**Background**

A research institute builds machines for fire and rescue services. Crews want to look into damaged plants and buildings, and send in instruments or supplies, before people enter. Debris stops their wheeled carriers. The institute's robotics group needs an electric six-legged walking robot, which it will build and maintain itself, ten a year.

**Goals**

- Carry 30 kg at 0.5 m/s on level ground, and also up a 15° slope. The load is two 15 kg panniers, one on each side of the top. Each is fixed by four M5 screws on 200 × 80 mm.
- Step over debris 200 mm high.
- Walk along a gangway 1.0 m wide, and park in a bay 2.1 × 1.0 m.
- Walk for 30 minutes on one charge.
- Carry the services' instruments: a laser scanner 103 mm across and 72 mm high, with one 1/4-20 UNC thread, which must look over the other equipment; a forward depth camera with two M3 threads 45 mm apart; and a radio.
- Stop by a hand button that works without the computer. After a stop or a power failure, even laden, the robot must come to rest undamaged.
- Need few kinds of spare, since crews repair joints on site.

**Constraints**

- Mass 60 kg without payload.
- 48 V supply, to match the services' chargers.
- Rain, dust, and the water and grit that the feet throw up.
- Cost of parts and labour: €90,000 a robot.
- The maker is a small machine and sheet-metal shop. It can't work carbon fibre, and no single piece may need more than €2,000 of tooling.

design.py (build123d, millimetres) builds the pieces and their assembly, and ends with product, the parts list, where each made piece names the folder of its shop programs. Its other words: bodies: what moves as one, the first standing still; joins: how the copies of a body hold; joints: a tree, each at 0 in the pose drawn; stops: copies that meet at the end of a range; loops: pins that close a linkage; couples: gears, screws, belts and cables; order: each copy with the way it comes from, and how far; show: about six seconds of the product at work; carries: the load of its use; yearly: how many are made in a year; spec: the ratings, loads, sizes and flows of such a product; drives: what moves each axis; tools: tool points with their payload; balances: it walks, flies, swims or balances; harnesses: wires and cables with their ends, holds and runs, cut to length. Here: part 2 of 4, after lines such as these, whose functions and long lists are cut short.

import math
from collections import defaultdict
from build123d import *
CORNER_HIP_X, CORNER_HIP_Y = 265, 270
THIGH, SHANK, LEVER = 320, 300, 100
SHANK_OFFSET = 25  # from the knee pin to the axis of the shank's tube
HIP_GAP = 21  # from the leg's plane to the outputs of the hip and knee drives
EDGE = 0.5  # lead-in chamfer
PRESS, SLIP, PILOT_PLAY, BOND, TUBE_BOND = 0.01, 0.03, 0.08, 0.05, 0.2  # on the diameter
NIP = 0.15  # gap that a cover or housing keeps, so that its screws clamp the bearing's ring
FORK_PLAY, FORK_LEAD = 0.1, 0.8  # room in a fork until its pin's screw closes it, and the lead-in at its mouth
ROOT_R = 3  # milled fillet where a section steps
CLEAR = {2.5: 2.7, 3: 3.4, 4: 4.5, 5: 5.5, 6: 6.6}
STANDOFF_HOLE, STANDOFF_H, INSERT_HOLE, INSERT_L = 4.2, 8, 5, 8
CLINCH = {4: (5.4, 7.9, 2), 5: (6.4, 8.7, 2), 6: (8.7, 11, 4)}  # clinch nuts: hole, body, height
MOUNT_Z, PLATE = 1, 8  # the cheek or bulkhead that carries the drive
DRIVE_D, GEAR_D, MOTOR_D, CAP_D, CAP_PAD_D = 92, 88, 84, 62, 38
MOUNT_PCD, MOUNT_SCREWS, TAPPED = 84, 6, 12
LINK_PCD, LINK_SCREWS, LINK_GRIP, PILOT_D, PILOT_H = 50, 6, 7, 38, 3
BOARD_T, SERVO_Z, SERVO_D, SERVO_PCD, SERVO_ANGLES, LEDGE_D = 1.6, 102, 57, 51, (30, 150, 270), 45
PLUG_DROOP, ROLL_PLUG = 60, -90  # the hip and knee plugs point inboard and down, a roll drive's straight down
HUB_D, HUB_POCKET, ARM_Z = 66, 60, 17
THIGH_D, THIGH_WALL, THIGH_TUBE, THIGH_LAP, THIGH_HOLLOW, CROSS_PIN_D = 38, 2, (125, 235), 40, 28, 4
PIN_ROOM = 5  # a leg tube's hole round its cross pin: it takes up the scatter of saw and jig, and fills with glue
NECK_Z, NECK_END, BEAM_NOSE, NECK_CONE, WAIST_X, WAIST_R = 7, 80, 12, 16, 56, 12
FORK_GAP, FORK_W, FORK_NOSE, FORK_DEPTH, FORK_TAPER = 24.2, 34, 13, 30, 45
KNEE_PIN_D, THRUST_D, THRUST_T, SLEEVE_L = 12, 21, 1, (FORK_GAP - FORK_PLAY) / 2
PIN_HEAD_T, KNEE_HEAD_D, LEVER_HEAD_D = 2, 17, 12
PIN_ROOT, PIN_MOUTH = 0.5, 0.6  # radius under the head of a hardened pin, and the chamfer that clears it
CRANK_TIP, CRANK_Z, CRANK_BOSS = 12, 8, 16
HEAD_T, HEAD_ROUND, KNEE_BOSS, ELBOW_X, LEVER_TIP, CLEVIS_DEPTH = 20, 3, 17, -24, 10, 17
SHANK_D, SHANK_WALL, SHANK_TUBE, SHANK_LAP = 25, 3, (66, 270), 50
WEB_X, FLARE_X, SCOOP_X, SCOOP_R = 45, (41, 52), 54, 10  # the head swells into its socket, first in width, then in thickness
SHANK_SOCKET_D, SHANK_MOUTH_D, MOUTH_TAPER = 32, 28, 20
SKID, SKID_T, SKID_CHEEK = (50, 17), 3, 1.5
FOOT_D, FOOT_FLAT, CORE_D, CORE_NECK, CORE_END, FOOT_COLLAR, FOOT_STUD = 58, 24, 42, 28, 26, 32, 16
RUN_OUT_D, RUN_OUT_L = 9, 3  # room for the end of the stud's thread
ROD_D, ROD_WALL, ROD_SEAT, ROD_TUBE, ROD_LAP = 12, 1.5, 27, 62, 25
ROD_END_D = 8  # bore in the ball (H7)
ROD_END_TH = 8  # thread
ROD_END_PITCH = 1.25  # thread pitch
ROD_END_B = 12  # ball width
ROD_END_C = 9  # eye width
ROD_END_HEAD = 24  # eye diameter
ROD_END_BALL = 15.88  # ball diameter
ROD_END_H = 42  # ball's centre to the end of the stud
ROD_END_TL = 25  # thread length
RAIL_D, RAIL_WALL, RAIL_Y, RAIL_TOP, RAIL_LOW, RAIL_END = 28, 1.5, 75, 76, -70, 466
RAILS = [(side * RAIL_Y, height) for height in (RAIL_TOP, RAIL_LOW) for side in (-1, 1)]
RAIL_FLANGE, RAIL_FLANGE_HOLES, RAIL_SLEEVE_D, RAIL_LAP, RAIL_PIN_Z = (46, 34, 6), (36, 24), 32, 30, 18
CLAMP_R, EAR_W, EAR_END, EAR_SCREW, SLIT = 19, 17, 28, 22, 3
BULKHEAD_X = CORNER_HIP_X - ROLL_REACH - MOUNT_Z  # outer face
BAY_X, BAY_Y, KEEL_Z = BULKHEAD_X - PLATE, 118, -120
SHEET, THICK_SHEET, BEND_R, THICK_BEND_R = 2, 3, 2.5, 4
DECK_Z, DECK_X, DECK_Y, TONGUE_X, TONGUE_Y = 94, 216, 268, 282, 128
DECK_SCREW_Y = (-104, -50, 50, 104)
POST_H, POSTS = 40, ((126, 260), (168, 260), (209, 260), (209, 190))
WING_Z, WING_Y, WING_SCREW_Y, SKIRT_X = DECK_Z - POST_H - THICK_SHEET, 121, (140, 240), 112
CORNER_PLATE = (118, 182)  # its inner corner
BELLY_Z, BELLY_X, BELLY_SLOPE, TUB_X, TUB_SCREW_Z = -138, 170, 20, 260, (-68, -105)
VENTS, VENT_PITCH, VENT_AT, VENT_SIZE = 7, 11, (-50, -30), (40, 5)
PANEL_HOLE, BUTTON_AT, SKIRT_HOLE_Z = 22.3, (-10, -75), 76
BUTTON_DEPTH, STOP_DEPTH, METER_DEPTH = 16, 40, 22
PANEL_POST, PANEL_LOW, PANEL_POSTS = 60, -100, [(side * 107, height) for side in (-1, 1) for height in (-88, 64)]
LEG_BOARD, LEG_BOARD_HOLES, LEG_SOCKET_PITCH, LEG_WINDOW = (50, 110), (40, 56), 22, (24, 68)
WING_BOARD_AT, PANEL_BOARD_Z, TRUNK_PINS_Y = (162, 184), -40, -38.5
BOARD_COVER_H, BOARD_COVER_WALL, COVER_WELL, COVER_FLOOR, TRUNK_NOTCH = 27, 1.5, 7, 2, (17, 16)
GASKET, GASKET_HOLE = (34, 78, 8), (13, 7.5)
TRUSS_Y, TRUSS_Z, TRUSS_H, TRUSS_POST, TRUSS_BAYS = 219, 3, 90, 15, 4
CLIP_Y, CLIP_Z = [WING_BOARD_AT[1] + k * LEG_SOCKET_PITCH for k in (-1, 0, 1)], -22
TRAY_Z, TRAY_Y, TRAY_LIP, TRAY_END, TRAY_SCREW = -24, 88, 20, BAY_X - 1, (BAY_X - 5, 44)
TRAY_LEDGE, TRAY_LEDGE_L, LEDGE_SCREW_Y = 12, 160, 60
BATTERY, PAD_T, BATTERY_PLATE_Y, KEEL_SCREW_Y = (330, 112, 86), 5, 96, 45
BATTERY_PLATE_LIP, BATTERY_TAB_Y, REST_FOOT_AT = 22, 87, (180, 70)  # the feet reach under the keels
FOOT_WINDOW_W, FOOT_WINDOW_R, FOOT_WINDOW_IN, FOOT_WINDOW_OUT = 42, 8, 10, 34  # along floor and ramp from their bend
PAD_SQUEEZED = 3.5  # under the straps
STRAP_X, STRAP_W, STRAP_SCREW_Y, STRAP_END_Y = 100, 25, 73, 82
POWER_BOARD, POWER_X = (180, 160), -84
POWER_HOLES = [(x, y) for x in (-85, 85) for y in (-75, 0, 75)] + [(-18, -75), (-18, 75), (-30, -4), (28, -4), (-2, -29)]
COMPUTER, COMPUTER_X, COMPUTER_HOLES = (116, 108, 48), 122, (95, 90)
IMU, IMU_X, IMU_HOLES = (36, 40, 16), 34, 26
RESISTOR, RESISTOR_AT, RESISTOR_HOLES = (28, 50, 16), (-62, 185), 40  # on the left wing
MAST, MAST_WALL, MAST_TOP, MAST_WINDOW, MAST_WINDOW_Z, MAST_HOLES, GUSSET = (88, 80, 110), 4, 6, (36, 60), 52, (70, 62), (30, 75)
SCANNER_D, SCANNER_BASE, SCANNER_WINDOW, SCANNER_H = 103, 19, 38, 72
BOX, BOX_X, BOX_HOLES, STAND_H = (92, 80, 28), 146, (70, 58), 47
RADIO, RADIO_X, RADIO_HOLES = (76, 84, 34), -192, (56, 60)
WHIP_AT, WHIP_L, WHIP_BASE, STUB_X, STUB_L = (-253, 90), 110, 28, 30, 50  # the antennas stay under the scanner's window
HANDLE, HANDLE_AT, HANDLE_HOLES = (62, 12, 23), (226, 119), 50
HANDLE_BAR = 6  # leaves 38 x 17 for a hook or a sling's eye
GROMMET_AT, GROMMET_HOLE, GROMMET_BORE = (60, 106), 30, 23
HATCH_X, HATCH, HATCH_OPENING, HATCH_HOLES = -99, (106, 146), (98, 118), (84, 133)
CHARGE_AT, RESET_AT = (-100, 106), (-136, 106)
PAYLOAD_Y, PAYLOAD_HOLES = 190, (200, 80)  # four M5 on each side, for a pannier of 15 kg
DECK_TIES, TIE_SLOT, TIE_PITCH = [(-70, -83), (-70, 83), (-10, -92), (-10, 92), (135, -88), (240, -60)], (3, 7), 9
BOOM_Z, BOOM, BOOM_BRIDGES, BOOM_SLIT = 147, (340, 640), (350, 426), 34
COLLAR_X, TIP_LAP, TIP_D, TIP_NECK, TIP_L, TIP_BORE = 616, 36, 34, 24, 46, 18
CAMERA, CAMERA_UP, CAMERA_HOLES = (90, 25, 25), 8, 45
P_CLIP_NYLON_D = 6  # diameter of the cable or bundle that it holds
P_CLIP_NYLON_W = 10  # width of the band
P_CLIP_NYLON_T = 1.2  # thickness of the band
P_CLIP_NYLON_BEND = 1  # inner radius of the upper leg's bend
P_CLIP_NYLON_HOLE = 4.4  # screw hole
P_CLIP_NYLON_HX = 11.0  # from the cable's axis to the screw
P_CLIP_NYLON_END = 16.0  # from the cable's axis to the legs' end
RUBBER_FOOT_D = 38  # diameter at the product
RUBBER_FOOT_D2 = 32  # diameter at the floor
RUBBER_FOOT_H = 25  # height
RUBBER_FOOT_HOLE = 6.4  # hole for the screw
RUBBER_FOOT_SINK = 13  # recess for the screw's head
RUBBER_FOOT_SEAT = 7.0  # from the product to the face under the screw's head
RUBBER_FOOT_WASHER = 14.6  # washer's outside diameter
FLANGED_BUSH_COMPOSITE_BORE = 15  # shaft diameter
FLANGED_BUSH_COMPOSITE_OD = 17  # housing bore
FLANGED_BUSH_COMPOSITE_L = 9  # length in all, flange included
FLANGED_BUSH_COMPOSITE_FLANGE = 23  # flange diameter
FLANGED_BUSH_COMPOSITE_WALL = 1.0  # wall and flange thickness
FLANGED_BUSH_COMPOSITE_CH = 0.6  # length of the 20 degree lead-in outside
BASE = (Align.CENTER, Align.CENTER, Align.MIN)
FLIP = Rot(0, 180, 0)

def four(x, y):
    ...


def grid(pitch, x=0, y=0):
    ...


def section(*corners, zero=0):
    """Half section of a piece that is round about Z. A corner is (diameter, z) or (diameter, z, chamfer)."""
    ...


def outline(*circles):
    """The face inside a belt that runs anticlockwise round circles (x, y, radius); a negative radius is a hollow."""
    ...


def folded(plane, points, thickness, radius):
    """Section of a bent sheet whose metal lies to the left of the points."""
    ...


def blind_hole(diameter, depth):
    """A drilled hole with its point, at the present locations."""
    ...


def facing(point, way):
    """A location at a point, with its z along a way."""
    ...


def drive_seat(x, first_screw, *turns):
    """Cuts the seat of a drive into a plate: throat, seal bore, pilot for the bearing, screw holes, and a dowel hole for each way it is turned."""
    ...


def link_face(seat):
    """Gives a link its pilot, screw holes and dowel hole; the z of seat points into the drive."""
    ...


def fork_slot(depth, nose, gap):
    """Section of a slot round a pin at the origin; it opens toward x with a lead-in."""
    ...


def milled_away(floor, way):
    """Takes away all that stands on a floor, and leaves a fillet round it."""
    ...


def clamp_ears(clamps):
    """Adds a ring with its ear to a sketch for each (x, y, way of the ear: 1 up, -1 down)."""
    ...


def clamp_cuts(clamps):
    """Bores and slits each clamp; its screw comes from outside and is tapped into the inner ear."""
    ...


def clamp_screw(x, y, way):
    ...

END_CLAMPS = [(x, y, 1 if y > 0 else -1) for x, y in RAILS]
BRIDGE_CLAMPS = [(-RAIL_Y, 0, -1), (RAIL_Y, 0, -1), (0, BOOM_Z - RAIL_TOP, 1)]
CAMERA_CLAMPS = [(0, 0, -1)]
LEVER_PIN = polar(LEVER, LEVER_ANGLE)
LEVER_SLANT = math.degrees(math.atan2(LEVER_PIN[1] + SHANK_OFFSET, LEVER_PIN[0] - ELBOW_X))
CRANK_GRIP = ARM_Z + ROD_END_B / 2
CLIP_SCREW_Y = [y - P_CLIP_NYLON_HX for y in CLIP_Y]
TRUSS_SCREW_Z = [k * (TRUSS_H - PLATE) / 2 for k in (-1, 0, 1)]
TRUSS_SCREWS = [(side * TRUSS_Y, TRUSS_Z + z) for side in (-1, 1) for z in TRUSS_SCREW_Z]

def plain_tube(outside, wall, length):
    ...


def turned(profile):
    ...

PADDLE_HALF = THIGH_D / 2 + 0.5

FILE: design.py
def thigh_paddle():
    half, end = PADDLE_HALF, THIGH_TUBE[0] + THIGH_LAP
    return outline((0, 0, HUB_D / 2), (WAIST_X, -half - WAIST_R, -WAIST_R), (end, -half, 0), (end, half, 0), (WAIST_X, half + WAIST_R, -WAIST_R))


def thigh_beam():
    wide = THIGH_D / 2 + 4
    return outline((0, 0, BEAM_NOSE), (NECK_END + 10, -wide, 0), (NECK_END + 10, wide, 0))


def thigh_barrel():
    """Corners (diameter, x) of the turned part, from the spigot's end to where its cone leaves the paddle."""
    start, spigot, neck = THIGH_TUBE[0], THIGH_D - 2 * THIGH_WALL - TUBE_BOND, NECK_END - 2 * ROOT_R
    return [(spigot - 2, start + THIGH_LAP), (spigot, start + THIGH_LAP - 1), (spigot, start), (THIGH_D, start), (THIGH_D, neck), (HUB_D + 4, neck - NECK_CONE)]


def make_thigh_root():
    """x runs toward the knee, z along the hip's axis from the leg's plane.

    A beam 32 x 24 runs from the hub to the barrel, with the rod beside it and the crank over it."""
    end, hub, barrel = THIGH_TUBE[0] + THIGH_LAP, LINK_GRIP - HIP_GAP, thigh_barrel()
    with BuildSketch() as beside_beam:
        Circle(NECK_END + 5)
        add(thigh_beam(), mode=Mode.SUBTRACT)
    with BuildSketch() as round_hub:
        Circle(NECK_END)
        Circle(HUB_D / 2 - 1, mode=Mode.SUBTRACT)
    with BuildPart() as root:
        extrude(Pos(0, 0, -HIP_GAP) * thigh_paddle(), 2 * HIP_GAP)
        revolve(Rot(0, 90, 0) * section((0, end), *barrel, (2 * HUB_D, barrel[-1][1]), (2 * HUB_D, -HUB_D), (0, -HUB_D)), Axis.X, mode=Mode.INTERSECT)
        milled_away(Pos(0, 0, NECK_Z) * Face(Wire.make_circle(NECK_END)), 1)  # way of the crank
        milled_away(Pos(0, 0, hub) * beside_beam.face(), 1)  # way of the rod
        milled_away(Pos(0, 0, -ARM_Z) * round_hub.face(), -1)  # clears the screws of the cheek
        link_face(Pos(0, 0, -HIP_GAP) * FLIP)
        with Locations((LINK_PCD / 2, 0, NECK_Z)):
            Hole(5, NECK_Z - hub)
        with Locations(facing((end, 0, 0), (1, 0, 0))):
            Hole(THIGH_HOLLOW / 2, end - NECK_END - 12)
        with Locations((end - THIGH_LAP / 2, 0)):
            Hole(CROSS_PIN_D / 2)
    return root.part


def pinned_tube(outside, wall, length, pins, hole=PIN_ROOM):
    with BuildPart() as tube:
        add(plain_tube(outside, wall, length))
        with Locations(*[facing((0, 0, z), (1, 0, 0)) for z in pins]):
            Hole(hole / 2)
    return tube.part


def make_thigh_tube():
    length = THIGH_TUBE[1] - THIGH_TUBE[0]
    return pinned_tube(THIGH_D, THIGH_WALL, length, (THIGH_LAP / 2, length - THIGH_LAP / 2))


def fork_nose():
    wide = THIGH_D / 2 + 1
    return outline((0, 0, FORK_NOSE), (-FORK_TAPER, wide, 0), (-THIGH / 2, wide, 0), (-THIGH / 2, -wide, 0), (-FORK_TAPER, -wide, 0))


def make_knee_fork():
    """The knee pin lies along z at the origin; the thigh runs off along -x."""
    shoulder, spigot = THIGH_TUBE[1] - THIGH, THIGH_D - 2 * THIGH_WALL - TUBE_BOND
    end = shoulder - THIGH_LAP
    with BuildPart() as fork:
        barrel = section((0, end), (spigot, end, 1), (spigot, shoulder), (THIGH_D, shoulder), (THIGH_D, FORK_NOSE + 1), (0, FORK_NOSE + 1))
        revolve(Rot(0, 90, 0) * barrel, Axis.X)
        extrude(fork_nose(), THIGH_D, both=True, mode=Mode.INTERSECT)
        slot = fork_slot(FORK_DEPTH, FORK_NOSE, FORK_GAP)
        slot = slot.fillet_2d(ROOT_R, slot.vertices().group_by(Axis.X)[0])  # the prongs' roots carry the roll drive's torque
        extrude(slot, THIGH_D, both=True, mode=Mode.SUBTRACT)
        with Locations((0, 0, FORK_W), (0, 0, -FORK_W)):
            Box(2 * FORK_NOSE + 4, THIGH_D, FORK_W, mode=Mode.SUBTRACT)  # flats under the pin's head and washer
        with Locations((0, 0, FORK_W / 2)):
            CounterSinkHole(KNEE_PIN_D / 2, KNEE_PIN_D / 2 + EDGE, FORK_W, 90)
        with Locations(facing((end, 0, 0), (-1, 0, 0))):
            Hole(THIGH_HOLLOW / 2, -end - FORK_DEPTH - 12)
        with Locations((shoulder - THIGH_LAP / 2, 0)):
            Hole(CROSS_PIN_D / 2)
    return fork.part


def make_crank():
    """x runs to the crank pin, z along the hip's axis from the leg's plane."""
    with BuildPart() as crank:
        extrude(Pos(0, 0, CRANK_Z) * outline((0, 0, HUB_D / 2), (LEVER, 0, CRANK_TIP)), ARM_Z - CRANK_Z)
        with Locations((0, 0, ARM_Z)):
            Cylinder(HUB_D / 2, HIP_GAP - ARM_Z, align=BASE)
        with Locations((LEVER, 0, ROD_END_B / 2)):
            Cylinder(CRANK_BOSS / 2, CRANK_Z - ROD_END_B / 2, align=BASE)
        with Locations((LEVER, 0, ARM_Z)):
            CounterSinkHole(ROD_END_D / 2, ROD_END_D / 2 + PIN_MOUTH, ARM_Z, 90)
        link_face(Pos(0, 0, HIP_GAP))
        with Locations(Pos(0, 0, CRANK_Z) * FLIP):
            Hole(HUB_POCKET / 2, HIP_GAP - LINK_GRIP - CRANK_Z)
    return crank.part


def shank_side():
    """Side view of the shank's head, before its socket is turned."""
    half, wide, end = SHANK_D / 2, SHANK_SOCKET_D / 2 + 1, SHANK_TUBE[0] + SHANK_LAP + 9
    elbow, tail = (ELBOW_X, -SHANK_OFFSET, half), [(0, half), (FLARE_X[0], half), (FLARE_X[1], wide), (end, wide)]
    with BuildSketch() as side:
        add(outline(elbow, (*LEVER_PIN, LEVER_TIP)))
        add(outline(elbow, (0, -SHANK_OFFSET, half)))
        add(outline((0, 0, KNEE_BOSS), (ELBOW_X, -SHANK_OFFSET, 0), (WEB_X, -SHANK_OFFSET, 0)))
        Polygon(*[(x, -SHANK_OFFSET - y) for x, y in tail], *[(x, y - SHANK_OFFSET) for x, y in tail[::-1]], align=None)
        fillet([v for v in side.vertices() if len([e for e in side.edges().filter_by(GeomType.LINE) if e.distance_to(v) < 1e-6]) == 2], 8)
    return side.face()


def shank_socket():
    """Corners (diameter, x) of the socket's outside, from its mouth to the neck."""
    end = SHANK_TUBE[0] + SHANK_LAP
    return [(SHANK_MOUTH_D, end), (SHANK_SOCKET_D, end - MOUTH_TAPER), (SHANK_SOCKET_D, FLARE_X[0])]


def make_shank_head():
    """Knee boss, cranked lever, and a socket round the tube. The knee pin lies along z at the origin; x runs with the tube.

    90 N m at the knee gives 39 MPa in the neck, 54 in the tube at the socket's mouth, and 8 on the glue.
    """
    start, end, bore = SHANK_TUBE[0], SHANK_TUBE[0] + SHANK_LAP, SHANK_D + TUBE_BOND
    with BuildPart() as head:
        extrude(shank_side(), HEAD_T / 2, both=True)
        fillet(head.edges().filter_by(Plane.XY), HEAD_ROUND)
        with BuildSketch(Plane.XZ.offset(SHANK_OFFSET)), Locations((SCOOP_X, 0)):
            Rectangle(end - SCOOP_X, SHANK_SOCKET_D + 2, align=(Align.MIN, Align.CENTER))
            with GridLocations(0, HEAD_T + 2 * SCOOP_R, 1, 2):
                Circle(SCOOP_R, mode=Mode.SUBTRACT)
        extrude(amount=SHANK_SOCKET_D / 2 + 2, both=True)
        waste = section((0, start), (bore, start), (bore, end, EDGE), *shank_socket(), (2 * SHANK_SOCKET_D, FLARE_X[0]), (2 * SHANK_SOCKET_D, SHANK), (0, SHANK))
        revolve(Pos(0, -SHANK_OFFSET) * Rot(0, 90, 0) * waste, Axis((0, -SHANK_OFFSET, 0), (1, 0, 0)), mode=Mode.SUBTRACT)
        with Locations((start + SHANK_LAP / 2, -SHANK_OFFSET)):
            Hole(CROSS_PIN_D / 2)
        with Locations(Pos(0, 0, HEAD_T / 2), Pos(0, 0, -HEAD_T / 2) * FLIP):
            CounterSinkHole(FLANGED_BUSH_COMPOSITE_OD / 2, FLANGED_BUSH_COMPOSITE_OD / 2 + FLANGED_BUSH_COMPOSITE_WALL, HEAD_T, 90)
        clevis = fork_slot(CLEVIS_DEPTH, LEVER_TIP, ROD_END_B + FORK_PLAY)
        extrude(Pos(*LEVER_PIN) * Rot(0, 0, LEVER_SLANT) * clevis, SHANK_D, both=True, mode=Mode.SUBTRACT)
        with Locations((*LEVER_PIN, HEAD_T / 2)):
            CounterSinkHole(ROD_END_D / 2, ROD_END_D / 2 + PIN_MOUTH, HEAD_T, 90)
    return head.part


def elbow_side(margin):
    half = SHANK_D / 2 + margin
    return outline((*LEVER_PIN, LEVER_TIP + margin), (ELBOW_X, -SHANK_OFFSET, half), (FLARE_X[0], -SHANK_OFFSET, half))


def make_knee_skid():
    """A shoe on the shank's elbow. If the robot sinks with a foot inboard of its hip, the knee lands on it and slides out until the rest feet bear."""
    with BuildPart() as elbow:
        extrude(elbow_side(0), (HEAD_T + TUBE_BOND) / 2, both=True)
        fillet(elbow.edges().filter_by(Plane.XY), HEAD_ROUND)
    with BuildPart() as skid:
        extrude(elbow_side(SKID_T), HEAD_T / 2 + SKID_CHEEK, both=True)
        fillet(skid.edges().filter_by(Plane.XY), HEAD_ROUND + SKID_CHEEK)
        add(elbow.part, mode=Mode.SUBTRACT)
        with BuildSketch(), Locations(Pos(ELBOW_X, -SHANK_OFFSET) * Rot(0, 0, LEVER_SLANT / 2 - 90) * Pos(0, -SHANK_D / 2 - SKID_T - 1)):
            RectangleRounded(*SKID, 2, align=(Align.CENTER, Align.MIN))
        extrude(amount=HEAD_T, both=True, mode=Mode.INTERSECT)
    return skid.part


def make_shank_tube():
    return pinned_tube(SHANK_D, SHANK_WALL, SHANK_TUBE[1] - SHANK_TUBE[0], [SHANK_LAP / 2])


def headed_pin(diameter, grip, head, thread, root=0):
    """A little shorter than its grip, so that the screw in its end clamps what it carries."""
    with BuildPart() as pin:
        revolve(section((0, PIN_HEAD_T), (head, PIN_HEAD_T, EDGE), (head, 0), (diameter - SLIP, 0),
                        (diameter - SLIP, 0.3 - grip, 0.4), (0, 0.3 - grip)), Axis.Z)
        if root:
            fillet(pin.edges().filter_by(GeomType.CIRCLE).filter_by_position(Axis.Z, -0.1, 0.1).sort_by(SortBy.RADIUS)[0], root)
        with Locations(Pos(0, 0, 0.3 - grip) * FLIP):
            Hole(thread / 2, 3 * thread)
    return pin.part


def make_knee_pin():
    return headed_pin(KNEE_PIN_D, FORK_W, KNEE_HEAD_D, 6)


def make_lever_pin():
    return headed_pin(ROD_END_D, HEAD_T, LEVER_HEAD_D, 4, PIN_ROOT)


def make_crank_pin():
    return headed_pin(ROD_END_D, CRANK_GRIP, LEVER_HEAD_D, 4, PIN_ROOT)


def make_knee_sleeve():
    """Two are pushed into the bushes, flanges outward, and clamped end to end between the fork's cheeks."""
    journal, bore, flange = FLANGED_BUSH_COMPOSITE_BORE - SLIP, KNEE_PIN_D + 0.1, SLEEVE_L - THRUST_T
    with BuildPart() as sleeve:
        revolve(section((bore, 0), (journal, 0, 0.4), (journal, flange), (THRUST_D, flange), (THRUST_D, SLEEVE_L, 0.4), (bore, SLEEVE_L, EDGE)), Axis.Z)
        fillet(sleeve.edges().filter_by(GeomType.CIRCLE).filter_by_position(Axis.Z, flange - 0.1, flange + 0.1).sort_by(SortBy.RADIUS)[0], PIN_ROOT)
    return sleeve.part


def make_flanged_bush_composite_bush():
    lead = FLANGED_BUSH_COMPOSITE_CH * math.tan(math.radians(20))
    with BuildPart() as bush:
        with Locations((0, 0, FLANGED_BUSH_COMPOSITE_WALL - FLANGED_BUSH_COMPOSITE_L)):
            Cylinder(FLANGED_BUSH_COMPOSITE_OD / 2, FLANGED_BUSH_COMPOSITE_L, align=(Align.CENTER, Align.CENTER, Align.MIN))
        chamfer(bush.edges().filter_by(GeomType.CIRCLE).sort_by(Axis.Z)[0], FLANGED_BUSH_COMPOSITE_CH, lead, reference=bush.faces().filter_by(GeomType.CYLINDER)[0])
        Cylinder(FLANGED_BUSH_COMPOSITE_FLANGE / 2, FLANGED_BUSH_COMPOSITE_WALL, align=(Align.CENTER, Align.CENTER, Align.MIN))
        Cylinder(FLANGED_BUSH_COMPOSITE_BORE / 2, 3 * FLANGED_BUSH_COMPOSITE_L, mode=Mode.SUBTRACT)
        fillet(bush.edges().filter_by(GeomType.CIRCLE).group_by(Axis.Z)[-1].sort_by(SortBy.RADIUS)[0], 0.9 * FLANGED_BUSH_COMPOSITE_WALL)  # the bend
        with Locations((0, -FLANGED_BUSH_COMPOSITE_FLANGE / 2, 0)):
            Box(0.1 + 0.008 * FLANGED_BUSH_COMPOSITE_OD, FLANGED_BUSH_COMPOSITE_FLANGE, 3 * FLANGED_BUSH_COMPOSITE_L, mode=Mode.SUBTRACT)  # the joint
    return bush.part


def make_foot_plug():
    """z runs to the foot from the end of the shank's tube."""
    spigot, collar = SHANK_D - 2 * SHANK_WALL - TUBE_BOND, SHANK - CORE_END - SHANK_TUBE[1]
    return turned(section((0, -SHANK_D), (spigot, -SHANK_D, 1), (spigot, 0), (FOOT_COLLAR, 0, 1), (FOOT_COLLAR, collar, EDGE), (8, collar),
                          (8, collar + FOOT_STUD, 1), (0, collar + FOOT_STUD)))


def make_foot_core():
    with BuildPart() as core:
        Sphere(CORE_D / 2)
        with Locations(FLIP):
            Cylinder(CORE_NECK / 2, CORE_END, align=BASE)
        with Locations(Pos(0, 0, -CORE_END) * FLIP):
            Hole(4, FOOT_STUD + 6)
            blind_hole(RUN_OUT_D, RUN_OUT_L)
    return core.part


def make_foot_ball():
    with BuildPart() as ball:
        Sphere(FOOT_D / 2)
        split(bisect_by=Plane.XY.offset(-FOOT_FLAT))
        Sphere(CORE_D / 2, mode=Mode.SUBTRACT)
        with Locations(FLIP):
            Cylinder(CORE_NECK / 2, CORE_END, align=BASE, mode=Mode.SUBTRACT)
    return ball.part


def make_rod_tube():
    return plain_tube(ROD_D, ROD_WALL, THIGH - 2 * ROD_TUBE)


def make_rod_insert():
    body, spigot = ROD_TUBE - ROD_SEAT, ROD_D - 2 * ROD_WALL - TUBE_BOND
    with BuildPart() as insert:
        revolve(section((0, 0), (ROD_D, 0, 0.3), (ROD_D, body), (spigot, body), (spigot, body + ROD_LAP, EDGE), (0, body + ROD_LAP)), Axis.Z)
        with Locations(FLIP):
            Hole(4, ROD_END_H - ROD_SEAT + 7)
    return insert.part


def make_rod_end_body():
    with BuildPart() as body:
        with Locations(Location((0, 0, 0), (90, 0, 0))):
            Cylinder(ROD_END_HEAD / 2, ROD_END_C)
        fillet(body.edges().filter_by(GeomType.CIRCLE), ROD_END_C * 0.15)
        with BuildSketch(Plane.XZ):  # half of the neck and stud, turned about z
            with BuildLine():
                Polyline((0, -ROD_END_BALL / 4 - ROD_END_HEAD / 4), (ROD_END_TH * 0.58, -ROD_END_BALL / 4 - ROD_END_HEAD / 4), (ROD_END_TH * 0.56, -ROD_END_HEAD / 2 - ROD_END_PITCH), (ROD_END_TH / 2, ROD_END_TL - ROD_END_H), (ROD_END_TH / 2, ROD_END_PITCH - ROD_END_H), (ROD_END_TH / 2 - ROD_END_PITCH * 0.7, -ROD_END_H), (0, -ROD_END_H), close=True)
            make_face()
        revolve(axis=Axis.Z)
        with Locations(Location((0, ROD_END_C / 2, 0), (90, 0, 0)), Location((0, -ROD_END_C / 2, 0), (90, 0, 0))):
            Cylinder(ROD_END_BALL * 0.35 + ROD_END_HEAD * 0.15, ROD_END_C * 0.1, mode=Mode.SUBTRACT)  # the race lies a little below the eye's faces
        Sphere(ROD_END_BALL / 2 + 0.03, mode=Mode.SUBTRACT)
    return body.part


def make_rod_end_ball():
    with BuildPart() as ball:
        Sphere(ROD_END_BALL / 2)
        Box(ROD_END_BALL, ROD_END_B, ROD_END_BALL, mode=Mode.INTERSECT)
        with Locations(Location((0, 0, 0), (90, 0, 0))):
            Cylinder(ROD_END_D / 2, ROD_END_B, mode=Mode.SUBTRACT)
    return ball.part


# ================================================================ frame
RAIL_PINS = [RAIL_END + side * (BAY_X - RAIL_PIN_Z) for side in (-1, 1)]  # drilled in one jig, they set the bay's length


def make_rail():
    return pinned_tube(RAIL_D, RAIL_WALL, 2 * RAIL_END, RAIL_PINS, CROSS_PIN_D)


def make_rail_flange():
    """Bonded and pinned on a rail, it is the shoulder to which a hip bulkhead is screwed."""
    bore, thick = RAIL_D + TUBE_BOND, RAIL_FLANGE[2]
    with BuildPart() as flange:
        revolve(section((bore, 0, EDGE), (2 * RAIL_SLEEVE_D, 0), (2 * RAIL_SLEEVE_D, thick), (RAIL_SLEEVE_D, thick), (RAIL_SLEEVE_D, RAIL_LAP),
                        (bore, RAIL_LAP, 1)), Axis.Z)
        fillet(flange.edges().filter_by(GeomType.CIRCLE).filter_by_position(Axis.Z, thick - 0.1, thick + 0.1).sort_by(SortBy.RADIUS)[0], ROOT_R)
        with BuildSketch():
            RectangleRounded(*RAIL_FLANGE[:2], 5)
        extrude(amount=RAIL_LAP, mode=Mode.INTERSECT)
        with Locations(*grid(RAIL_FLANGE_HOLES)):
            Hole(2)
        with Locations(facing((0, 0, RAIL_PIN_Z), (1, 0, 0))):
            Hole(CROSS_PIN_D / 2)
    return flange.part


RAIL_SCREWS = [spot for rail in RAILS for spot in grid(RAIL_FLANGE_HOLES, *rail)]
LEDGE_SCREWS = [(side * LEDGE_SCREW_Y, TRAY_Z - TRAY_LEDGE / 2) for side in (-1, 1)]


def make_hip_bulkhead():
    """Carries the roll drives of two corner legs. x runs across, y up, z inward."""
    arm, r = -DRIVE_D / 2, 4.5
    half = [(BAY_Y - r, KEEL_Z + r, r), (BAY_Y + 8, arm - 8, -8), (CORNER_HIP_Y, 0, DRIVE_D / 2), (CORNER_HIP_Y + 2, WING_Z - 20, 20),
            (BAY_Y - 2 + r, WING_Z + r, -r), (BAY_Y - 2 - r, DECK_Z - r, r)]
    with BuildPart() as bulkhead:
        with BuildSketch():
            add(outline(*half, *[(-x, y, radius) for x, y, radius in half[::-1]]))
            for centre, size in (((0, 30), (130, 48)), ((0, -70), (96, 68))):
                with Locations(centre):
                    RectangleRounded(*size, 10, mode=Mode.SUBTRACT)  # cable ways
        extrude(amount=PLATE)
        for side in (-1, 1):
            drive_seat(side * CORNER_HIP_Y, 30, ROLL_PLUG)
            with Locations(*[(side * y, CLIP_Z) for y in CLIP_SCREW_Y]):
                Hole(2)
        with Locations((0, 0, PLATE)), Locations(*RAILS):
            CounterSinkHole((RAIL_D + TUBE_BOND) / 2, (RAIL_D + TUBE_BOND) / 2 + 1, PLATE, 90)
        with Locations(*RAIL_SCREWS, *LEDGE_SCREWS, *TRUSS_SCREWS):
            Hole(CLEAR[4] / 2)
        with Locations(*PANEL_POSTS):
            Hole(2)
        with Locations(*[facing(*hole) for hole in BULKHEAD_EDGE_HOLES]):
            Hole(2, TAPPED)
    return bulkhead.part


BULKHEAD_EDGE_HOLES = [((y, DECK_Z, PLATE / 2), (0, 1, 0)) for y in DECK_SCREW_Y] + [hole for side in (-1, 1) for hole in (
    *[((side * y, WING_Z, PLATE / 2), (0, 1, 0)) for y in WING_SCREW_Y],
    *[((side * BAY_Y, z, PLATE / 2), (side, 0, 0)) for z in TUB_SCREW_Z],
    ((side * KEEL_SCREW_Y, KEEL_Z, PLATE / 2), (0, -1, 0)))]


TRUSS_HOLES = [((end * BAY_X, z, PLATE / 2), (end, 0, 0)) for end in (-1, 1) for z in TRUSS_SCREW_Z]


def make_side_truss():
    """Ties the arms of both hip bulkheads together beside the roll drives, and takes the corner legs' pitch moments.

    100 N of traction moves a foot by 1 mm. x runs along the robot, y up.
    """
    half, rise = BAY_X - TRUSS_POST / 2, TRUSS_SCREW_Z[-1]
    with BuildSketch() as windows:
        Rectangle(2 * (BAY_X - TRUSS_POST), TRUSS_H - 2 * PLATE)
        nodes = [(half * (2 * k / TRUSS_BAYS - 1), rise * (-1) ** k, PLATE / 2) for k in range(TRUSS_BAYS + 1)]
        for diagonal in zip(nodes, nodes[1:]):
            add(outline(*diagonal), mode=Mode.SUBTRACT)
        fillet(windows.vertices(), PLATE / 2)
    with BuildPart() as truss:
        Box(2 * BAY_X, TRUSS_H, PLATE, align=BASE)
        extrude(windows.sketch, PLATE, mode=Mode.SUBTRACT)
        with Locations(*[facing(*hole) for hole in TRUSS_HOLES]):
            Hole(2, TAPPED)
    return truss.part


def make_end_bulkhead():
    """Carries the roll drive of a middle leg, and clamps the four rails."""
    with BuildPart() as bulkhead:
        with BuildSketch():
            Circle(DRIVE_D / 2 + 2)
            for x, y in RAILS:
                add(outline((0, 0, 28), (x, y, 14)))
            clamp_ears(END_CLAMPS)
        extrude(amount=PLATE)
        drive_seat(0, 30, ROLL_PLUG)
        clamp_cuts(END_CLAMPS)
    return bulkhead.part


def post_spots():
    return [spot for post in POSTS for spot in four(*post)]


def handle_holes():
    return [(x + side * HANDLE_HOLES / 2, y) for x, y in four(*HANDLE_AT) for side in (-1, 1)]


def whip_spots():
    return [(WHIP_AT[0], side * WHIP_AT[1]) for side in (-1, 1)]


def deck_screws():
    return [(side * (BAY_X + PLATE / 2), y) for side in (-1, 1) for y in DECK_SCREW_Y]


def payload_spots():
    return [spot for side in (-1, 1) for spot in grid(PAYLOAD_HOLES, 0, side * PAYLOAD_Y)]


def make_deck():
    with BuildPart() as deck:
        with BuildSketch() as plan:
            Rectangle(2 * DECK_X, 2 * DECK_Y)
            Rectangle(2 * TONGUE_X, 2 * TONGUE_Y)
            fillet(plan.vertices(), 7)
            with Locations((HATCH_X, 0)):
                RectangleRounded(*HATCH_OPENING, 7, mode=Mode.SUBTRACT)
        extrude(amount=THICK_SHEET)
        with Locations(*post_spots(), *deck_screws(), *handle_holes(), *whip_spots(),
                       *grid(MAST_HOLES), *grid(BOX_HOLES, BOX_X), *grid(RADIO_HOLES, RADIO_X)):
            Hole(CLEAR[4] / 2)
        with Locations(*[(GROMMET_AT[0], side * GROMMET_AT[1]) for side in (-1, 1)]):
            Hole(GROMMET_HOLE / 2)
        for spots, diameter in ((grid(HATCH_HOLES, HATCH_X), CLINCH[4][0]), (payload_spots(), CLINCH[5][0]), ([CHARGE_AT, RESET_AT], PANEL_HOLE)):
            with Locations(*spots):
                Hole(diameter / 2)
        with BuildSketch(), Locations(*DECK_TIES), GridLocations(0, TIE_PITCH, 1, 2):
            SlotOverall(TIE_SLOT[1], TIE_SLOT[0])  # bridges for cable ties
        extrude(amount=THICK_SHEET, mode=Mode.SUBTRACT)
    return deck.part


def make_hatch():
    """Its opening passes a hand. The battery's plug and all seven blade fuses stand straight under it, with nothing taller beside them."""
    with BuildPart() as hatch:
        with BuildSketch():
            RectangleRounded(*HATCH, 7)
        extrude(amount=SHEET)
        with Locations(*grid(HATCH_HOLES)):
            Hole(CLEAR[4] / 2)
    return hatch.part


def make_corner_plate():
    with BuildPart() as plate:
        with BuildSketch():
            RectangleRounded(DECK_X - CORNER_PLATE[0], DECK_Y - CORNER_PLATE[1], 7, align=Align.MIN)
            with Locations((40, 38)):
                RectangleRounded(56, 52, 7, mode=Mode.SUBTRACT)
        extrude(amount=SHEET)
        with Locations(*[(x - CORNER_PLATE[0], y - CORNER_PLATE[1]) for x, y in POSTS]):
            Hole(CLEAR[4] / 2)
    return plate.part


def leg_board_cuts():
    """Cuts the window for a leg board's sockets, and the holes of its standoffs, into a sketch."""
    RectangleRounded(*LEG_WINDOW, 4, mode=Mode.SUBTRACT)
    with Locations(*grid(LEG_BOARD_HOLES)):
        Circle(STANDOFF_HOLE / 2, mode=Mode.SUBTRACT)

def make_wing():
    """The shelf beside the bay, under the deck, with its skirt bent up. y runs outward from the robot's middle."""
    flat = DECK_Y - THICK_SHEET - THICK_BEND_R - 3
    with BuildPart() as wing:
        with BuildSketch():
            with Locations((0, (WING_Y + DECK_Y) / 2)):
                RectangleRounded(2 * DECK_X, DECK_Y - WING_Y, 7)
            with Locations((0, DECK_Y)):
                Rectangle(2 * SKIRT_X + 8, 2 * (DECK_Y - flat), mode=Mode.SUBTRACT)  # with the bend's reliefs
            with Locations(*WING_BOARDS):
                leg_board_cuts()
        extrude(amount=THICK_SHEET)
        skirt = folded(Plane.YZ, [(flat, 0), (DECK_Y, 0), (DECK_Y, DECK_Z - WING_Z - 0.5)], THICK_SHEET, THICK_BEND_R)
        extrude(skirt, SKIRT_X, both=True)
        with Locations(*[spot for spot in post_spots() if spot[1] > 0], *WING_SCREWS):
            Hole(CLEAR[4] / 2)
        with Locations(RESISTOR_AT), Locations(*RESISTOR_SCREWS):
            Hole(CLEAR[3] / 2)
        with Locations(facing((0, DECK_Y, SKIRT_HOLE_Z - WING_Z), (0, 1, 0))):
            Hole(PANEL_HOLE / 2, THICK_SHEET)
    return wing.part


WING_BOARDS = [(side * WING_BOARD_AT[0], WING_BOARD_AT[1]) for side in (-1, 1)]
WING_SCREWS = [(side * (BAY_X + PLATE / 2), y) for side in (-1, 1) for y in WING_SCREW_Y]


def make_end_panel():
    """Closes the bay and carries a middle leg's board. x runs across, y up, z inward."""
    with BuildPart() as panel:
        with BuildSketch():
            with Locations((0, PANEL_LOW)):
                RectangleRounded(2 * BAY_Y - 2, DECK_Z - 1 - PANEL_LOW, 3, align=(Align.CENTER, Align.MIN))
            with Locations((0, PANEL_BOARD_Z)):
                leg_board_cuts()
        extrude(amount=SHEET)
        with Locations(*RAILS):
            Hole(RAIL_D / 2 + 0.5)
        with Locations(*PANEL_POSTS):
            Hole(CLEAR[4] / 2)
    return panel.part


def make_belly_tub():
    """Floor with two ramps and two side walls; z counts from its underside."""
    rise = (TUB_X - BELLY_X) * math.tan(math.radians(BELLY_SLOPE))
    hinge, foot = BELLY_X - 4, 2 * (SHEET + BEND_R)
    top, shelf, notch = DECK_Z - 3 - BELLY_Z, WING_Z - BELLY_Z, -DRIVE_D / 2 - 10 - BELLY_Z
    half = [(hinge, foot), (BELLY_X + foot / math.tan(math.radians(BELLY_SLOPE)), foot), (TUB_X, rise), (TUB_X, top),
            (BULKHEAD_X + 1, top), (BULKHEAD_X + 1, notch), (BAY_X - 1, notch), (BAY_X - 1, shelf)]
    wide = BAY_Y + SHEET
    with BuildPart() as tub:
        extrude(folded(Plane.YZ, [(-wide, foot), (-wide, 0), (wide, 0), (wide, foot)], SHEET, BEND_R), hinge, both=True)
        ramps = folded(Plane.XZ, [(-TUB_X, rise), (-BELLY_X, 0), (BELLY_X, 0), (TUB_X, rise)], SHEET, BEND_R)
        extrude(ramps, BAY_Y - BEND_R - 1, both=True)
        with BuildSketch(Plane.XZ.offset(BAY_Y), Plane.XZ.offset(-wide)):
            Polygon(*half, *[(-x, z) for x, z in half[::-1]], align=None)
            with Locations(*[(side * (BAY_X + PLATE / 2), z - BELLY_Z) for side in (-1, 1) for z in TUB_SCREW_Z]):
                Circle(2.5, mode=Mode.SUBTRACT)
            with Locations((VENT_AT[0], VENT_AT[1] - BELLY_Z)), GridLocations(VENT_PITCH, 0, VENTS, 1):
                SlotOverall(*VENT_SIZE, rotation=90, mode=Mode.SUBTRACT)
        extrude(amount=SHEET)
        with Locations(facing((BUTTON_AT[0], -wide, BUTTON_AT[1] - BELLY_Z), (0, -1, 0))):
            Hole(PANEL_HOLE / 2, SHEET)
        bends = [Rot(Z=turn) * Pos(BELLY_X, side * REST_FOOT_AT[1]) for turn in (0, 180) for side in (-1, 1)]
        for face, reach in ((Rot(Z=180), FOOT_WINDOW_IN), (Rot(Y=-BELLY_SLOPE), FOOT_WINDOW_OUT)):
            with BuildSketch(*[bend * face for bend in bends]), Locations(((reach - FOOT_WINDOW_R) / 2, 0)):
                RectangleRounded(reach + FOOT_WINDOW_R, FOOT_WINDOW_W, FOOT_WINDOW_R)  # the rest feet's windows run right through the bends
            extrude(amount=2 * SHEET, mode=Mode.SUBTRACT)
    return tub.part


IMU_SCREWS = [(side * IMU_HOLES / 2, 0) for side in (-1, 1)]
RESISTOR_SCREWS = [(0, side * RESISTOR_HOLES / 2) for side in (-1, 1)]


def channel(half_width, lip, thickness, radius):
    return folded(Plane.YZ, [(-half_width, lip), (-half_width, 0), (half_width, 0), (half_width, lip)], thickness, radius)


def make_equipment_tray():
    """A channel, stiff enough for the inertial unit. It lies lips down on two ledges, a millimetre clear of each bulkhead."""
    with BuildPart() as tray:
        extrude(channel(TRAY_Y, TRAY_LIP, SHEET, BEND_R), TRAY_END - TRAY_LEDGE - 1, both=True)
        with BuildSketch():
            RectangleRounded(2 * TRAY_END, TRAY_LEDGE_L, 3)
            with Locations(*four(TRAY_END, TRAY_SCREW[1])):
                SlotCenterToCenter(2 * (BAY_X - TRAY_SCREW[0]), CLEAR[4], mode=Mode.SUBTRACT)
        extrude(amount=SHEET)
        with Locations((POWER_X, 0)), Locations(*[(x, -y) for x, y in POWER_HOLES]):
            Hole(STANDOFF_HOLE / 2)
        with Locations(*grid(COMPUTER_HOLES, COMPUTER_X)):
            Hole(CLEAR[4] / 2)
        with Locations((IMU_X, 0)), Locations(*IMU_SCREWS):
            Hole(CLEAR[3] / 2)
    return tray.part


LEDGE_HOLES = [hole for side in (-1, 1) for hole in (((side * LEDGE_SCREW_Y, 0, 0), (0, 0, -1)),
                                                     ((side * TRAY_SCREW[1], TRAY_LEDGE / 2, BAY_X - TRAY_SCREW[0]), (0, 1, 0)))]


def make_tray_ledge():
    """x runs across, y up, z inward from the bulkhead."""
    with BuildPart() as ledge:
        Box(TRAY_LEDGE_L, TRAY_LEDGE, TRAY_LEDGE, align=BASE)
        with Locations(*[facing(*hole) for hole in LEDGE_HOLES]):
            Hole(2)
    return ledge.part


def battery_windows():
    with BuildSketch() as windows, GridLocations(BATTERY[0] / 2 - 10, 0, 2, 1):
        RectangleRounded(BATTERY[0] / 2 - 30, BATTERY[1] - 40, 7)
    return windows.sketch


def make_battery_plate():
    """A channel under the keels. It carries the battery, and passes the load of the rest feet to the bulkheads."""
    with BuildPart() as plate:
        extrude(channel(BATTERY_PLATE_Y, BATTERY_PLATE_LIP, THICK_SHEET, THICK_BEND_R), BAY_X - 2, both=True)
        with BuildSketch():
            RectangleRounded(2 * BULKHEAD_X + 4, 2 * BATTERY_TAB_Y, 7)
        extrude(amount=THICK_SHEET)
        extrude(battery_windows(), THICK_SHEET, mode=Mode.SUBTRACT)
        for spot, diameter in (((BAY_X + PLATE / 2, KEEL_SCREW_Y), CLEAR[4]), ((STRAP_X, STRAP_SCREW_Y), CLINCH[4][0]), (REST_FOOT_AT, CLINCH[6][0])):
            with Locations(*four(*spot)):
                Hole(diameter / 2)
    return plate.part


def make_battery_pad():
    with BuildPart() as pad:
        with BuildSketch():
            RectangleRounded(*BATTERY[:2], 7)
            add(battery_windows(), mode=Mode.SUBTRACT)
        extrude(amount=PAD_T)
    return pad.part


def make_battery_strap():
    side, top = BATTERY[1] / 2 + 0.6, PAD_SQUEEZED + BATTERY[2] - SHEET
    with BuildPart() as strap:
        hat = [(-STRAP_END_Y, 0), (-side, 0), (-side, top), (side, top), (side, 0), (STRAP_END_Y, 0)]
        extrude(folded(Plane.YZ, hat, SHEET, BEND_R), STRAP_W / 2, both=True)
        with Locations((0, -STRAP_SCREW_Y), (0, STRAP_SCREW_Y)):
            Hole(2.5)
    return strap.part


def flat_board(size, holes, pegs=()):
    with BuildPart() as board:
        with BuildSketch():
            RectangleRounded(*size, 3)
        extrude(amount=BOARD_T)
        with Locations(*holes):
            Hole(1.6)
        for peg in pegs:
            with Locations(peg):
                Hole(1.5)
    return board.part


def make_leg_board():
    return flat_board(LEG_BOARD, grid(LEG_BOARD_HOLES), [(side * 4.2, TRUNK_PINS_Y - 10.05) for side in (-1, 1)])  # pegs of a Mini-Fit socket


def make_board_cover():
    """Shields a corner leg's board from what the feet throw up. It stands on the board, at z = 0, and its wall reaches down to the wing."""
    wall, skirt = BOARD_COVER_WALL, STANDOFF_H + BOARD_T - THICK_SHEET - NIP
    room = [side + 1 for side in LEG_BOARD]
    with BuildPart() as cover:
        with BuildSketch(Plane.XY.offset(-skirt)):
            RectangleRounded(*[side + 2 * wall for side in room], 3 + wall)
        extrude(amount=skirt + BOARD_COVER_H)
        with BuildSketch(Plane.XY.offset(-skirt)):
            RectangleRounded(*room, 3)
        extrude(amount=skirt + BOARD_COVER_H - wall, mode=Mode.SUBTRACT)
        with BuildSketch():
            with Locations(*grid((room[0], LEG_BOARD_HOLES[1]))):
                SlotCenterToCenter(room[0] - LEG_BOARD_HOLES[0], COVER_WELL + 2 * wall)
            Rectangle(*room, mode=Mode.INTERSECT)
        extrude(amount=BOARD_COVER_H)
        with Locations((0, 0, BOARD_COVER_H)), Locations(*grid(LEG_BOARD_HOLES)):
            CounterBoreHole(CLEAR[3] / 2, COVER_WELL / 2, BOARD_COVER_H - COVER_FLOOR, BOARD_COVER_H)
        with Locations((0, -room[1] / 2)):
            Box(TRUNK_NOTCH[0], 4 * wall, 2 * TRUNK_NOTCH[1], mode=Mode.SUBTRACT)  # the trunk's plug, which faces into the bay
    return cover.part


def make_socket_gasket():
    """Foam between a leg board and its sheet: it hugs the three sockets and closes their window. Drawn free; they squeeze it by 25 to 38 %."""
    with BuildPart() as gasket:
        with BuildSketch():
            RectangleRounded(*GASKET[:2], 4)
            with GridLocations(0, LEG_SOCKET_PITCH, 1, 3):
                Rectangle(*GASKET_HOLE, mode=Mode.SUBTRACT)
        extrude(amount=GASKET[2])
    return gasket.part


def make_power_board():
    return flat_board(POWER_BOARD, POWER_HOLES)


# ================================================================ mast and boom
def make_mast():
    long, wide, high = MAST
    with BuildPart() as mast:
        with BuildSketch():
            RectangleRounded(long, wide, 6)
            RectangleRounded(long - 2 * MAST_WALL, wide - 2 * MAST_WALL, 3, mode=Mode.SUBTRACT)
            with Locations(*grid(MAST_HOLES)):
                RectangleRounded(14, 14, 4)
        extrude(amount=high - MAST_TOP)
        with BuildSketch(Plane.XY.offset(high - MAST_TOP)):
            RectangleRounded(long, wide, 6)
            Circle(SCANNER_D / 2)
        extrude(amount=MAST_TOP)
        with BuildSketch(Plane.XZ.offset(wide / 2 - 6 - MAST_WALL), Plane.XZ.offset(6 - wide / 2)):
            Polygon((long / 2, 0), (long / 2 + GUSSET[0], 0), (long / 2 + GUSSET[0], 3), (long / 2, GUSSET[1]), align=None)
        extrude(amount=MAST_WALL)
        with BuildSketch(Plane.XZ, Plane.YZ), Locations((0, MAST_WINDOW_Z)):
            RectangleRounded(*MAST_WINDOW, 6)
        extrude(amount=long, both=True, mode=Mode.SUBTRACT)
        Hole(CLEAR[6] / 2 + 0.1)  # for the scanner's 1/4-20 UNC screw
        with Locations(FLIP), Locations(*grid(MAST_HOLES)):
            Hole(INSERT_HOLE / 2, INSERT_L + 2)
    return mast.part


def make_box_stand():
    with BuildPart() as stand:
        with BuildSketch():
            RectangleRounded(BOX_HOLES[0] + 12, BOX_HOLES[1] + 12, 6)
            RectangleRounded(BOX_HOLES[0] + 6, BOX_HOLES[1] + 6, 3, mode=Mode.SUBTRACT)
            with Locations(*grid(BOX_HOLES)):
                Circle(5.5)
                Circle(2.5, mode=Mode.SUBTRACT)
        extrude(amount=STAND_H)
    return stand.part


def make_lifting_bar():
    """Takes the hoist's sling. Its feet stand on y = 0."""
    long, wide, high = HANDLE
    with BuildPart() as bar:
        with BuildSketch() as side:
            Rectangle(long, high, align=(Align.CENTER, Align.MIN))
            fillet(side.vertices().group_by(Axis.Y)[-1], 5)
            RectangleRounded(long - 24, 2 * (high - HANDLE_BAR), 4.5, mode=Mode.SUBTRACT)
        extrude(amount=wide / 2, both=True)
        with Locations(*[facing((side * HANDLE_HOLES / 2, 0, 0), (0, -1, 0)) for side in (-1, 1)]):
            Hole(2, TAPPED - 1)
    return bar.part


def make_boom_bridge():
    """Clamps the boom to the upper rails, whose axes lie at y = 0."""
    with BuildPart() as bridge:
        with BuildSketch():
            for x, y, _ in BRIDGE_CLAMPS[:2]:
                add(outline((x, y, 7), (*BRIDGE_CLAMPS[2][:2], 7)))
            clamp_ears(BRIDGE_CLAMPS)
        extrude(amount=PLATE)
        clamp_cuts(BRIDGE_CLAMPS)
    return bridge.part


def make_boom_tube():
    length = BOOM[1] - BOOM[0]
    with BuildPart() as tube:
        add(plain_tube(RAIL_D, RAIL_WALL, length))
        with BuildSketch(Plane.YZ), Locations((0, length)):
            SlotOverall(2 * BOOM_SLIT, SLIT, rotation=90)  # lets the collar close the tube on the tip
        extrude(amount=RAIL_D, mode=Mode.SUBTRACT)
    return tube.part


def make_collar_half():
    """Two make a collar: each has one plain and one tapped ear."""
    with BuildPart() as half:
        with BuildSketch():
            clamp_ears([(0, 0, 1), (0, 0, -1)])
            Circle(RAIL_D / 2, mode=Mode.SUBTRACT)
            split(bisect_by=Plane.YZ.offset(SLIT / 2))
        extrude(amount=PLATE)
        for way, diameter in ((1, CLEAR[4]), (-1, 4)):
            with Locations(clamp_screw(0, 0, way)):
                Hole(diameter / 2)
    return half.part


def make_boom_tip():
    spigot = RAIL_D - 2 * RAIL_WALL
    return turned(section((TIP_BORE, -TIP_LAP, EDGE), (spigot - SLIP, -TIP_LAP, 1), (spigot - SLIP, 0), (TIP_D, 0, 1), (TIP_D, TIP_NECK, 2),
                          (RAIL_D - SLIP, TIP_NECK), (RAIL_D - SLIP, TIP_L, EDGE), (TIP_BORE, TIP_L, EDGE)))


CAMERA_SCREWS = [(side * CAMERA_HOLES / 2, CAMERA_UP) for side in (-1, 1)]


def make_camera_clamp():
    with BuildPart() as clamp:
        with BuildSketch():
            clamp_ears(CAMERA_CLAMPS)
            with Locations((0, CAMERA_UP)):
                SlotCenterToCenter(CAMERA_HOLES, 12)
        extrude(amount=PLATE)
        clamp_cuts(CAMERA_CLAMPS)
        with Locations(*CAMERA_SCREWS):
            Hole(CLEAR[3] / 2)
    return clamp.part


# ================================================================ bought units and fasteners
SOCKET_SIZES = {"RJ45": (14, 13.5), "USB-A": (16.5, 8.5), "USB-C": (12.5, 7), "Micro-Fit 2x1": (7.5, 7.5), "JST PHD 2x10": (22.5, 5.5),
                "SMA": (8.2, 8.2), "M12 8": (15.5, 15.5), "JST XH 2": (8, 6.2)}
SOCKET_WELL = 2.5  # the contacts behind a socket's mouth aren't drawn
COMPUTER_SOCKETS = {  # plug, mouth, way out
    "camera": ("USB-A", (-36, -COMPUTER[1] / 2, 26), (0, -1, 0)), "radio": ("RJ45", (-15, -COMPUTER[1] / 2, 24), (0, -1, 0)),
    "inertial": ("USB-A", (-36, -COMPUTER[1] / 2, 10), (0, -1, 0)), "scanner": ("RJ45", (-15, COMPUTER[1] / 2, 24), (0, 1, 0)),
    "power": ("Micro-Fit 2x1", (-COMPUTER[0] / 2, -30, 34), (-1, 0, 0)), "bus": ("JST PHD 2x10", (-COMPUTER[0] / 2, 15, 34), (-1, 0, 0))}
IMU_SOCKETS = {"data": ("USB-C", (0, -IMU[1] / 2, 9), (0, -1, 0))}
BOX_SOCKETS = {"scanner": ("M12 8", (-BOX[0] / 2, 0, 14), (-1, 0, 0)), "data": ("RJ45", (10, BOX[1] / 2, 14), (0, 1, 0)),
               "power": ("Micro-Fit 2x1", (-15, BOX[1] / 2, 14), (0, 1, 0))}
RADIO_SOCKETS = {"right": ("SMA", (2, -RADIO[1] / 2, 17), (0, -1, 0)), "left": ("SMA", (2, RADIO[1] / 2, 17), (0, 1, 0)),
                 "data": ("RJ45", (23, -RADIO[1] / 2, 17), (0, -1, 0)), "power": ("Micro-Fit 2x1", (23, RADIO[1] / 2, 17), (0, 1, 0))}
CAMERA_SOCKETS = {"data": ("USB-C", (0, 1.5, 0), (0, 0, -1))}
BATTERY_SOCKETS = {"wake": ("JST XH 2", (50, -BATTERY[1] / 2, 16), (0, -1, 0))}
UNIT_THREAD = 9  # depth of the tapped holes under a bought unit


def socket_row(way):
    return (0, 1, 0) if way[0] else (1, 0, 0)


def make_unit(size, holes=(), thread=4, sockets=None, corner=6, fins=0):
    """A bought box with tapped holes in its floor, its sockets, and grooves between cooling fins."""
    with BuildPart() as unit:
        with BuildSketch():
            RectangleRounded(*size[:2], corner)
        extrude(amount=size[2])
        chamfer(unit.edges().group_by(Axis.Z)[-1], corner / 4)
        if fins:
            with Locations((0, 0, size[2])), GridLocations(size[0] / (fins + 2), 0, fins, 1):
                Box(size[0] / (fins + 2) / 2, size[1], size[2] / 4, mode=Mode.SUBTRACT)
        for x, y in holes:
            with Locations(Pos(x, y) * FLIP):
                Hole(thread / 2, UNIT_THREAD)
        for plug, mouth, way in (sockets or {}).values():
            with Locations(Plane(mouth, socket_row(way), way).location):
                Box(*SOCKET_SIZES[plug], SOCKET_WELL, align=(Align.CENTER, Align.CENTER, Align.MAX), mode=Mode.SUBTRACT)
    return unit.part


def make_battery():
    with BuildPart() as battery:
        add(make_unit(BATTERY, sockets=BATTERY_SOCKETS, corner=16))
        with Locations((-STRAP_X, 0, BATTERY[2]), (STRAP_X, 0, BATTERY[2])):
            Box(STRAP_W + 1, BATTERY[1], 2 * SHEET, mode=Mode.SUBTRACT)  # channels for the straps
    return battery.part


def make_radio():
    with BuildPart() as radio:
        add(make_unit(RADIO, grid(RADIO_HOLES), sockets=RADIO_SOCKETS, fins=6))
        with Locations(facing((-RADIO[0] / 2, 0, RADIO[2] / 2), (-1, 0, 0))):
            Cylinder(6.35 / 2, 6, align=BASE)  # SMA socket of the stub antenna
    return radio.part


def make_stub_antenna():
    """Screws on along z; the whip is folded up along y."""
    with BuildPart() as stub:
        revolve(section((6.35, 0), (10, 0), (10, STUB_X + 5, 2), (0, STUB_X + 5), (0, 7), (6.35, 7)), Axis.Z)
        whip = section((0, 0), (9, 0), (7, STUB_L, 2), (0, STUB_L))
        revolve(Pos(0, 0, STUB_X) * Rot(-90, 0, 0) * whip, Axis((0, 0, STUB_X), (0, 1, 0)))
    return stub.part


def make_antenna_base():
    return turned(section((4, 0), (28, 0), (28, 8, 2), (18, 14), (15, WHIP_BASE - 12), (8, WHIP_BASE), (6, WHIP_BASE + 20),
                          (0, WHIP_BASE + 20), (0, UNIT_THREAD), (4, UNIT_THREAD)))


def make_antenna_whip():
    return turned(section((0, WHIP_BASE + 20), (4, WHIP_BASE + 20), (3, WHIP_L - 10), (5, WHIP_L - 9), (5, WHIP_L, 1), (0, WHIP_L)))


def make_scanner_base():
    return turned(section((6.35, 0), (SCANNER_D, 0, 1), (SCANNER_D, SCANNER_BASE, 1), (0, SCANNER_BASE), (0, UNIT_THREAD), (6.35, UNIT_THREAD)))


def make_scanner_window():
    with BuildPart() as window, Locations((0, 0, SCANNER_BASE)):
        Cylinder(SCANNER_D / 2 - 1, SCANNER_WINDOW, align=BASE)
    return window.part


def make_scanner_top():
    low = SCANNER_BASE + SCANNER_WINDOW
    with BuildPart() as top:
        revolve(section((0, low), (SCANNER_D, low, 1), (SCANNER_D, SCANNER_H), (0, SCANNER_H)), Axis.Z)
        fillet(top.edges().filter_by(GeomType.CIRCLE).sort_by(Axis.Z)[-1], 4)
    return top.part


def make_depth_camera():
    """Looks along z; the origin lies on the boom's axis."""
    with BuildPart() as camera:
        with BuildSketch(), Locations((0, CAMERA_UP)):
            SlotOverall(*CAMERA[:2])
        extrude(amount=CAMERA[2] - 1)
        chamfer(camera.edges().group_by(Axis.Z)[0], 1)
        with Locations(FLIP), Locations(*CAMERA_SCREWS):
            Hole(1.5, UNIT_THREAD)
        with Locations(CAMERA_SOCKETS["data"][1]):
            Box(*SOCKET_SIZES["USB-C"], SOCKET_WELL, align=BASE, mode=Mode.SUBTRACT)
    return camera.part


def make_camera_glass():
    with BuildPart() as glass:
        with BuildSketch(Plane.XY.offset(CAMERA[2] - 1)), Locations((0, CAMERA_UP)):
            SlotOverall(CAMERA[0] - 4, CAMERA[1] - 4)
        extrude(amount=1)
        with Locations(*[(x, CAMERA_UP, CAMERA[2]) for x in (-32, -12, 18, 32)]):
            Hole(4.5, 0.5)
    return glass.part


def make_panel_barrel(head, high, deep):
    """A switch or socket for a 22 mm hole; the panel's face lies at z = 0."""
    return turned(section((0, -deep), (22, -deep, 1), (22, 0), (head, 0), (head, high, 1), (head - 8, high), (head - 8, high - 1), (0, high - 1)))


def make_stop_head():
    return turned(section((0, 10), (20, 10), (20, 20), (38, 20, 1), (38, 28), (24, 33), (0, 34)))


def make_battery_meter():
    with BuildPart() as meter:
        with BuildSketch():
            RectangleRounded(44, 36, 3)
        extrude(amount=7)
        chamfer(meter.edges().group_by(Axis.Z)[-1], 1)
        with Locations((0, 0, 7)):
            Box(36, 26, 1, mode=Mode.SUBTRACT)
        revolve(section((0, -METER_DEPTH), (22, -METER_DEPTH, 1), (22, 0), (0, 0)), Axis.Z)
    return meter.part


def make_tube_plug():
    """Closes a rail. Its thin ribs bend over in the bore, and are drawn 0.25 into it"""
    bore = RAIL_D - 2 * RAIL_WALL
    rib, sleeve, hollow = bore + 0.5, bore - 3, bore - 5.5
    ribs = [corner for z in (3, 7, 11) for corner in ((sleeve, z), (rib, z), (rib, z + 0.5), (sleeve, z + 1))]
    return turned(section((0, -1.5), (RAIL_D, -1.5, 0.8), (RAIL_D, 0), (sleeve, 0), *ribs, (hollow, 12), (hollow, 0), (0, 0)))


def make_grommet():
    rim = GROMMET_HOLE + 3
    return turned(section((GROMMET_BORE, 2, EDGE), (rim, 2, 1), (rim, 0), (GROMMET_HOLE, 0), (GROMMET_HOLE, -THICK_SHEET),
                          (rim, -THICK_SHEET), (rim, -THICK_SHEET - 2, 1), (GROMMET_BORE, -THICK_SHEET - 2, EDGE)))


def make_p_clip_nylon_band():
    r, b = P_CLIP_NYLON_D / 2 + P_CLIP_NYLON_T / 2, P_CLIP_NYLON_BEND + P_CLIP_NYLON_T / 2  # to the middle of the band: the loop, the upper leg's bend
    zl, zu = r + P_CLIP_NYLON_T / 2, 1.5 * P_CLIP_NYLON_T + 0.2
    fall = math.asin((zl - zu - b) / (r + b))
    xb = (r + b) * math.cos(fall)
    deg = math.degrees(fall)
    with BuildPart() as band:
        with BuildLine(Plane.XZ) as path:
            Line((P_CLIP_NYLON_END, P_CLIP_NYLON_T / 2), (0, P_CLIP_NYLON_T / 2))
            CenterArc((0, zl), r, -90, -270 - deg)
            CenterArc((xb, zu + b), b, 180 - deg, 90 + deg)
            Line((xb, zu), (P_CLIP_NYLON_END, zu))
        with BuildSketch(Plane(origin=(P_CLIP_NYLON_END, 0, P_CLIP_NYLON_T / 2), x_dir=(0, 1, 0), z_dir=(-1, 0, 0))):
            Rectangle(P_CLIP_NYLON_W, P_CLIP_NYLON_T)
        sweep(path=path.line)
        with Locations((P_CLIP_NYLON_HX, 0)):
            Cylinder(P_CLIP_NYLON_HOLE / 2, 10, mode=Mode.SUBTRACT)
        fillet(band.edges().filter_by(Axis.Z).group_by(Axis.X)[-1], 0.4 * P_CLIP_NYLON_W)  # the legs' rounded ends
    return band.part


def make_rubber_foot_foot():
    with BuildPart() as foot:
        with Locations((0, 0, -RUBBER_FOOT_H / 2)):
            Cone(RUBBER_FOOT_D2 / 2, RUBBER_FOOT_D / 2, RUBBER_FOOT_H)
        fillet(foot.edges().group_by(Axis.Z)[0], 0.08 * RUBBER_FOOT_H + 0.3)
        with Locations((0, 0, -RUBBER_FOOT_H / 2)):
            Cylinder(RUBBER_FOOT_HOLE / 2, RUBBER_FOOT_H, mode=Mode.SUBTRACT)
        with Locations((0, 0, -(RUBBER_FOOT_H + RUBBER_FOOT_SEAT) / 2)):
            Cylinder(RUBBER_FOOT_SINK / 2, RUBBER_FOOT_H - RUBBER_FOOT_SEAT, mode=Mode.SUBTRACT)
        with Locations((0, 0, 0.5 - RUBBER_FOOT_SEAT)):
            Cylinder(RUBBER_FOOT_WASHER / 2, 1, mode=Mode.SUBTRACT)  # the washer, moulded in
    return foot.part
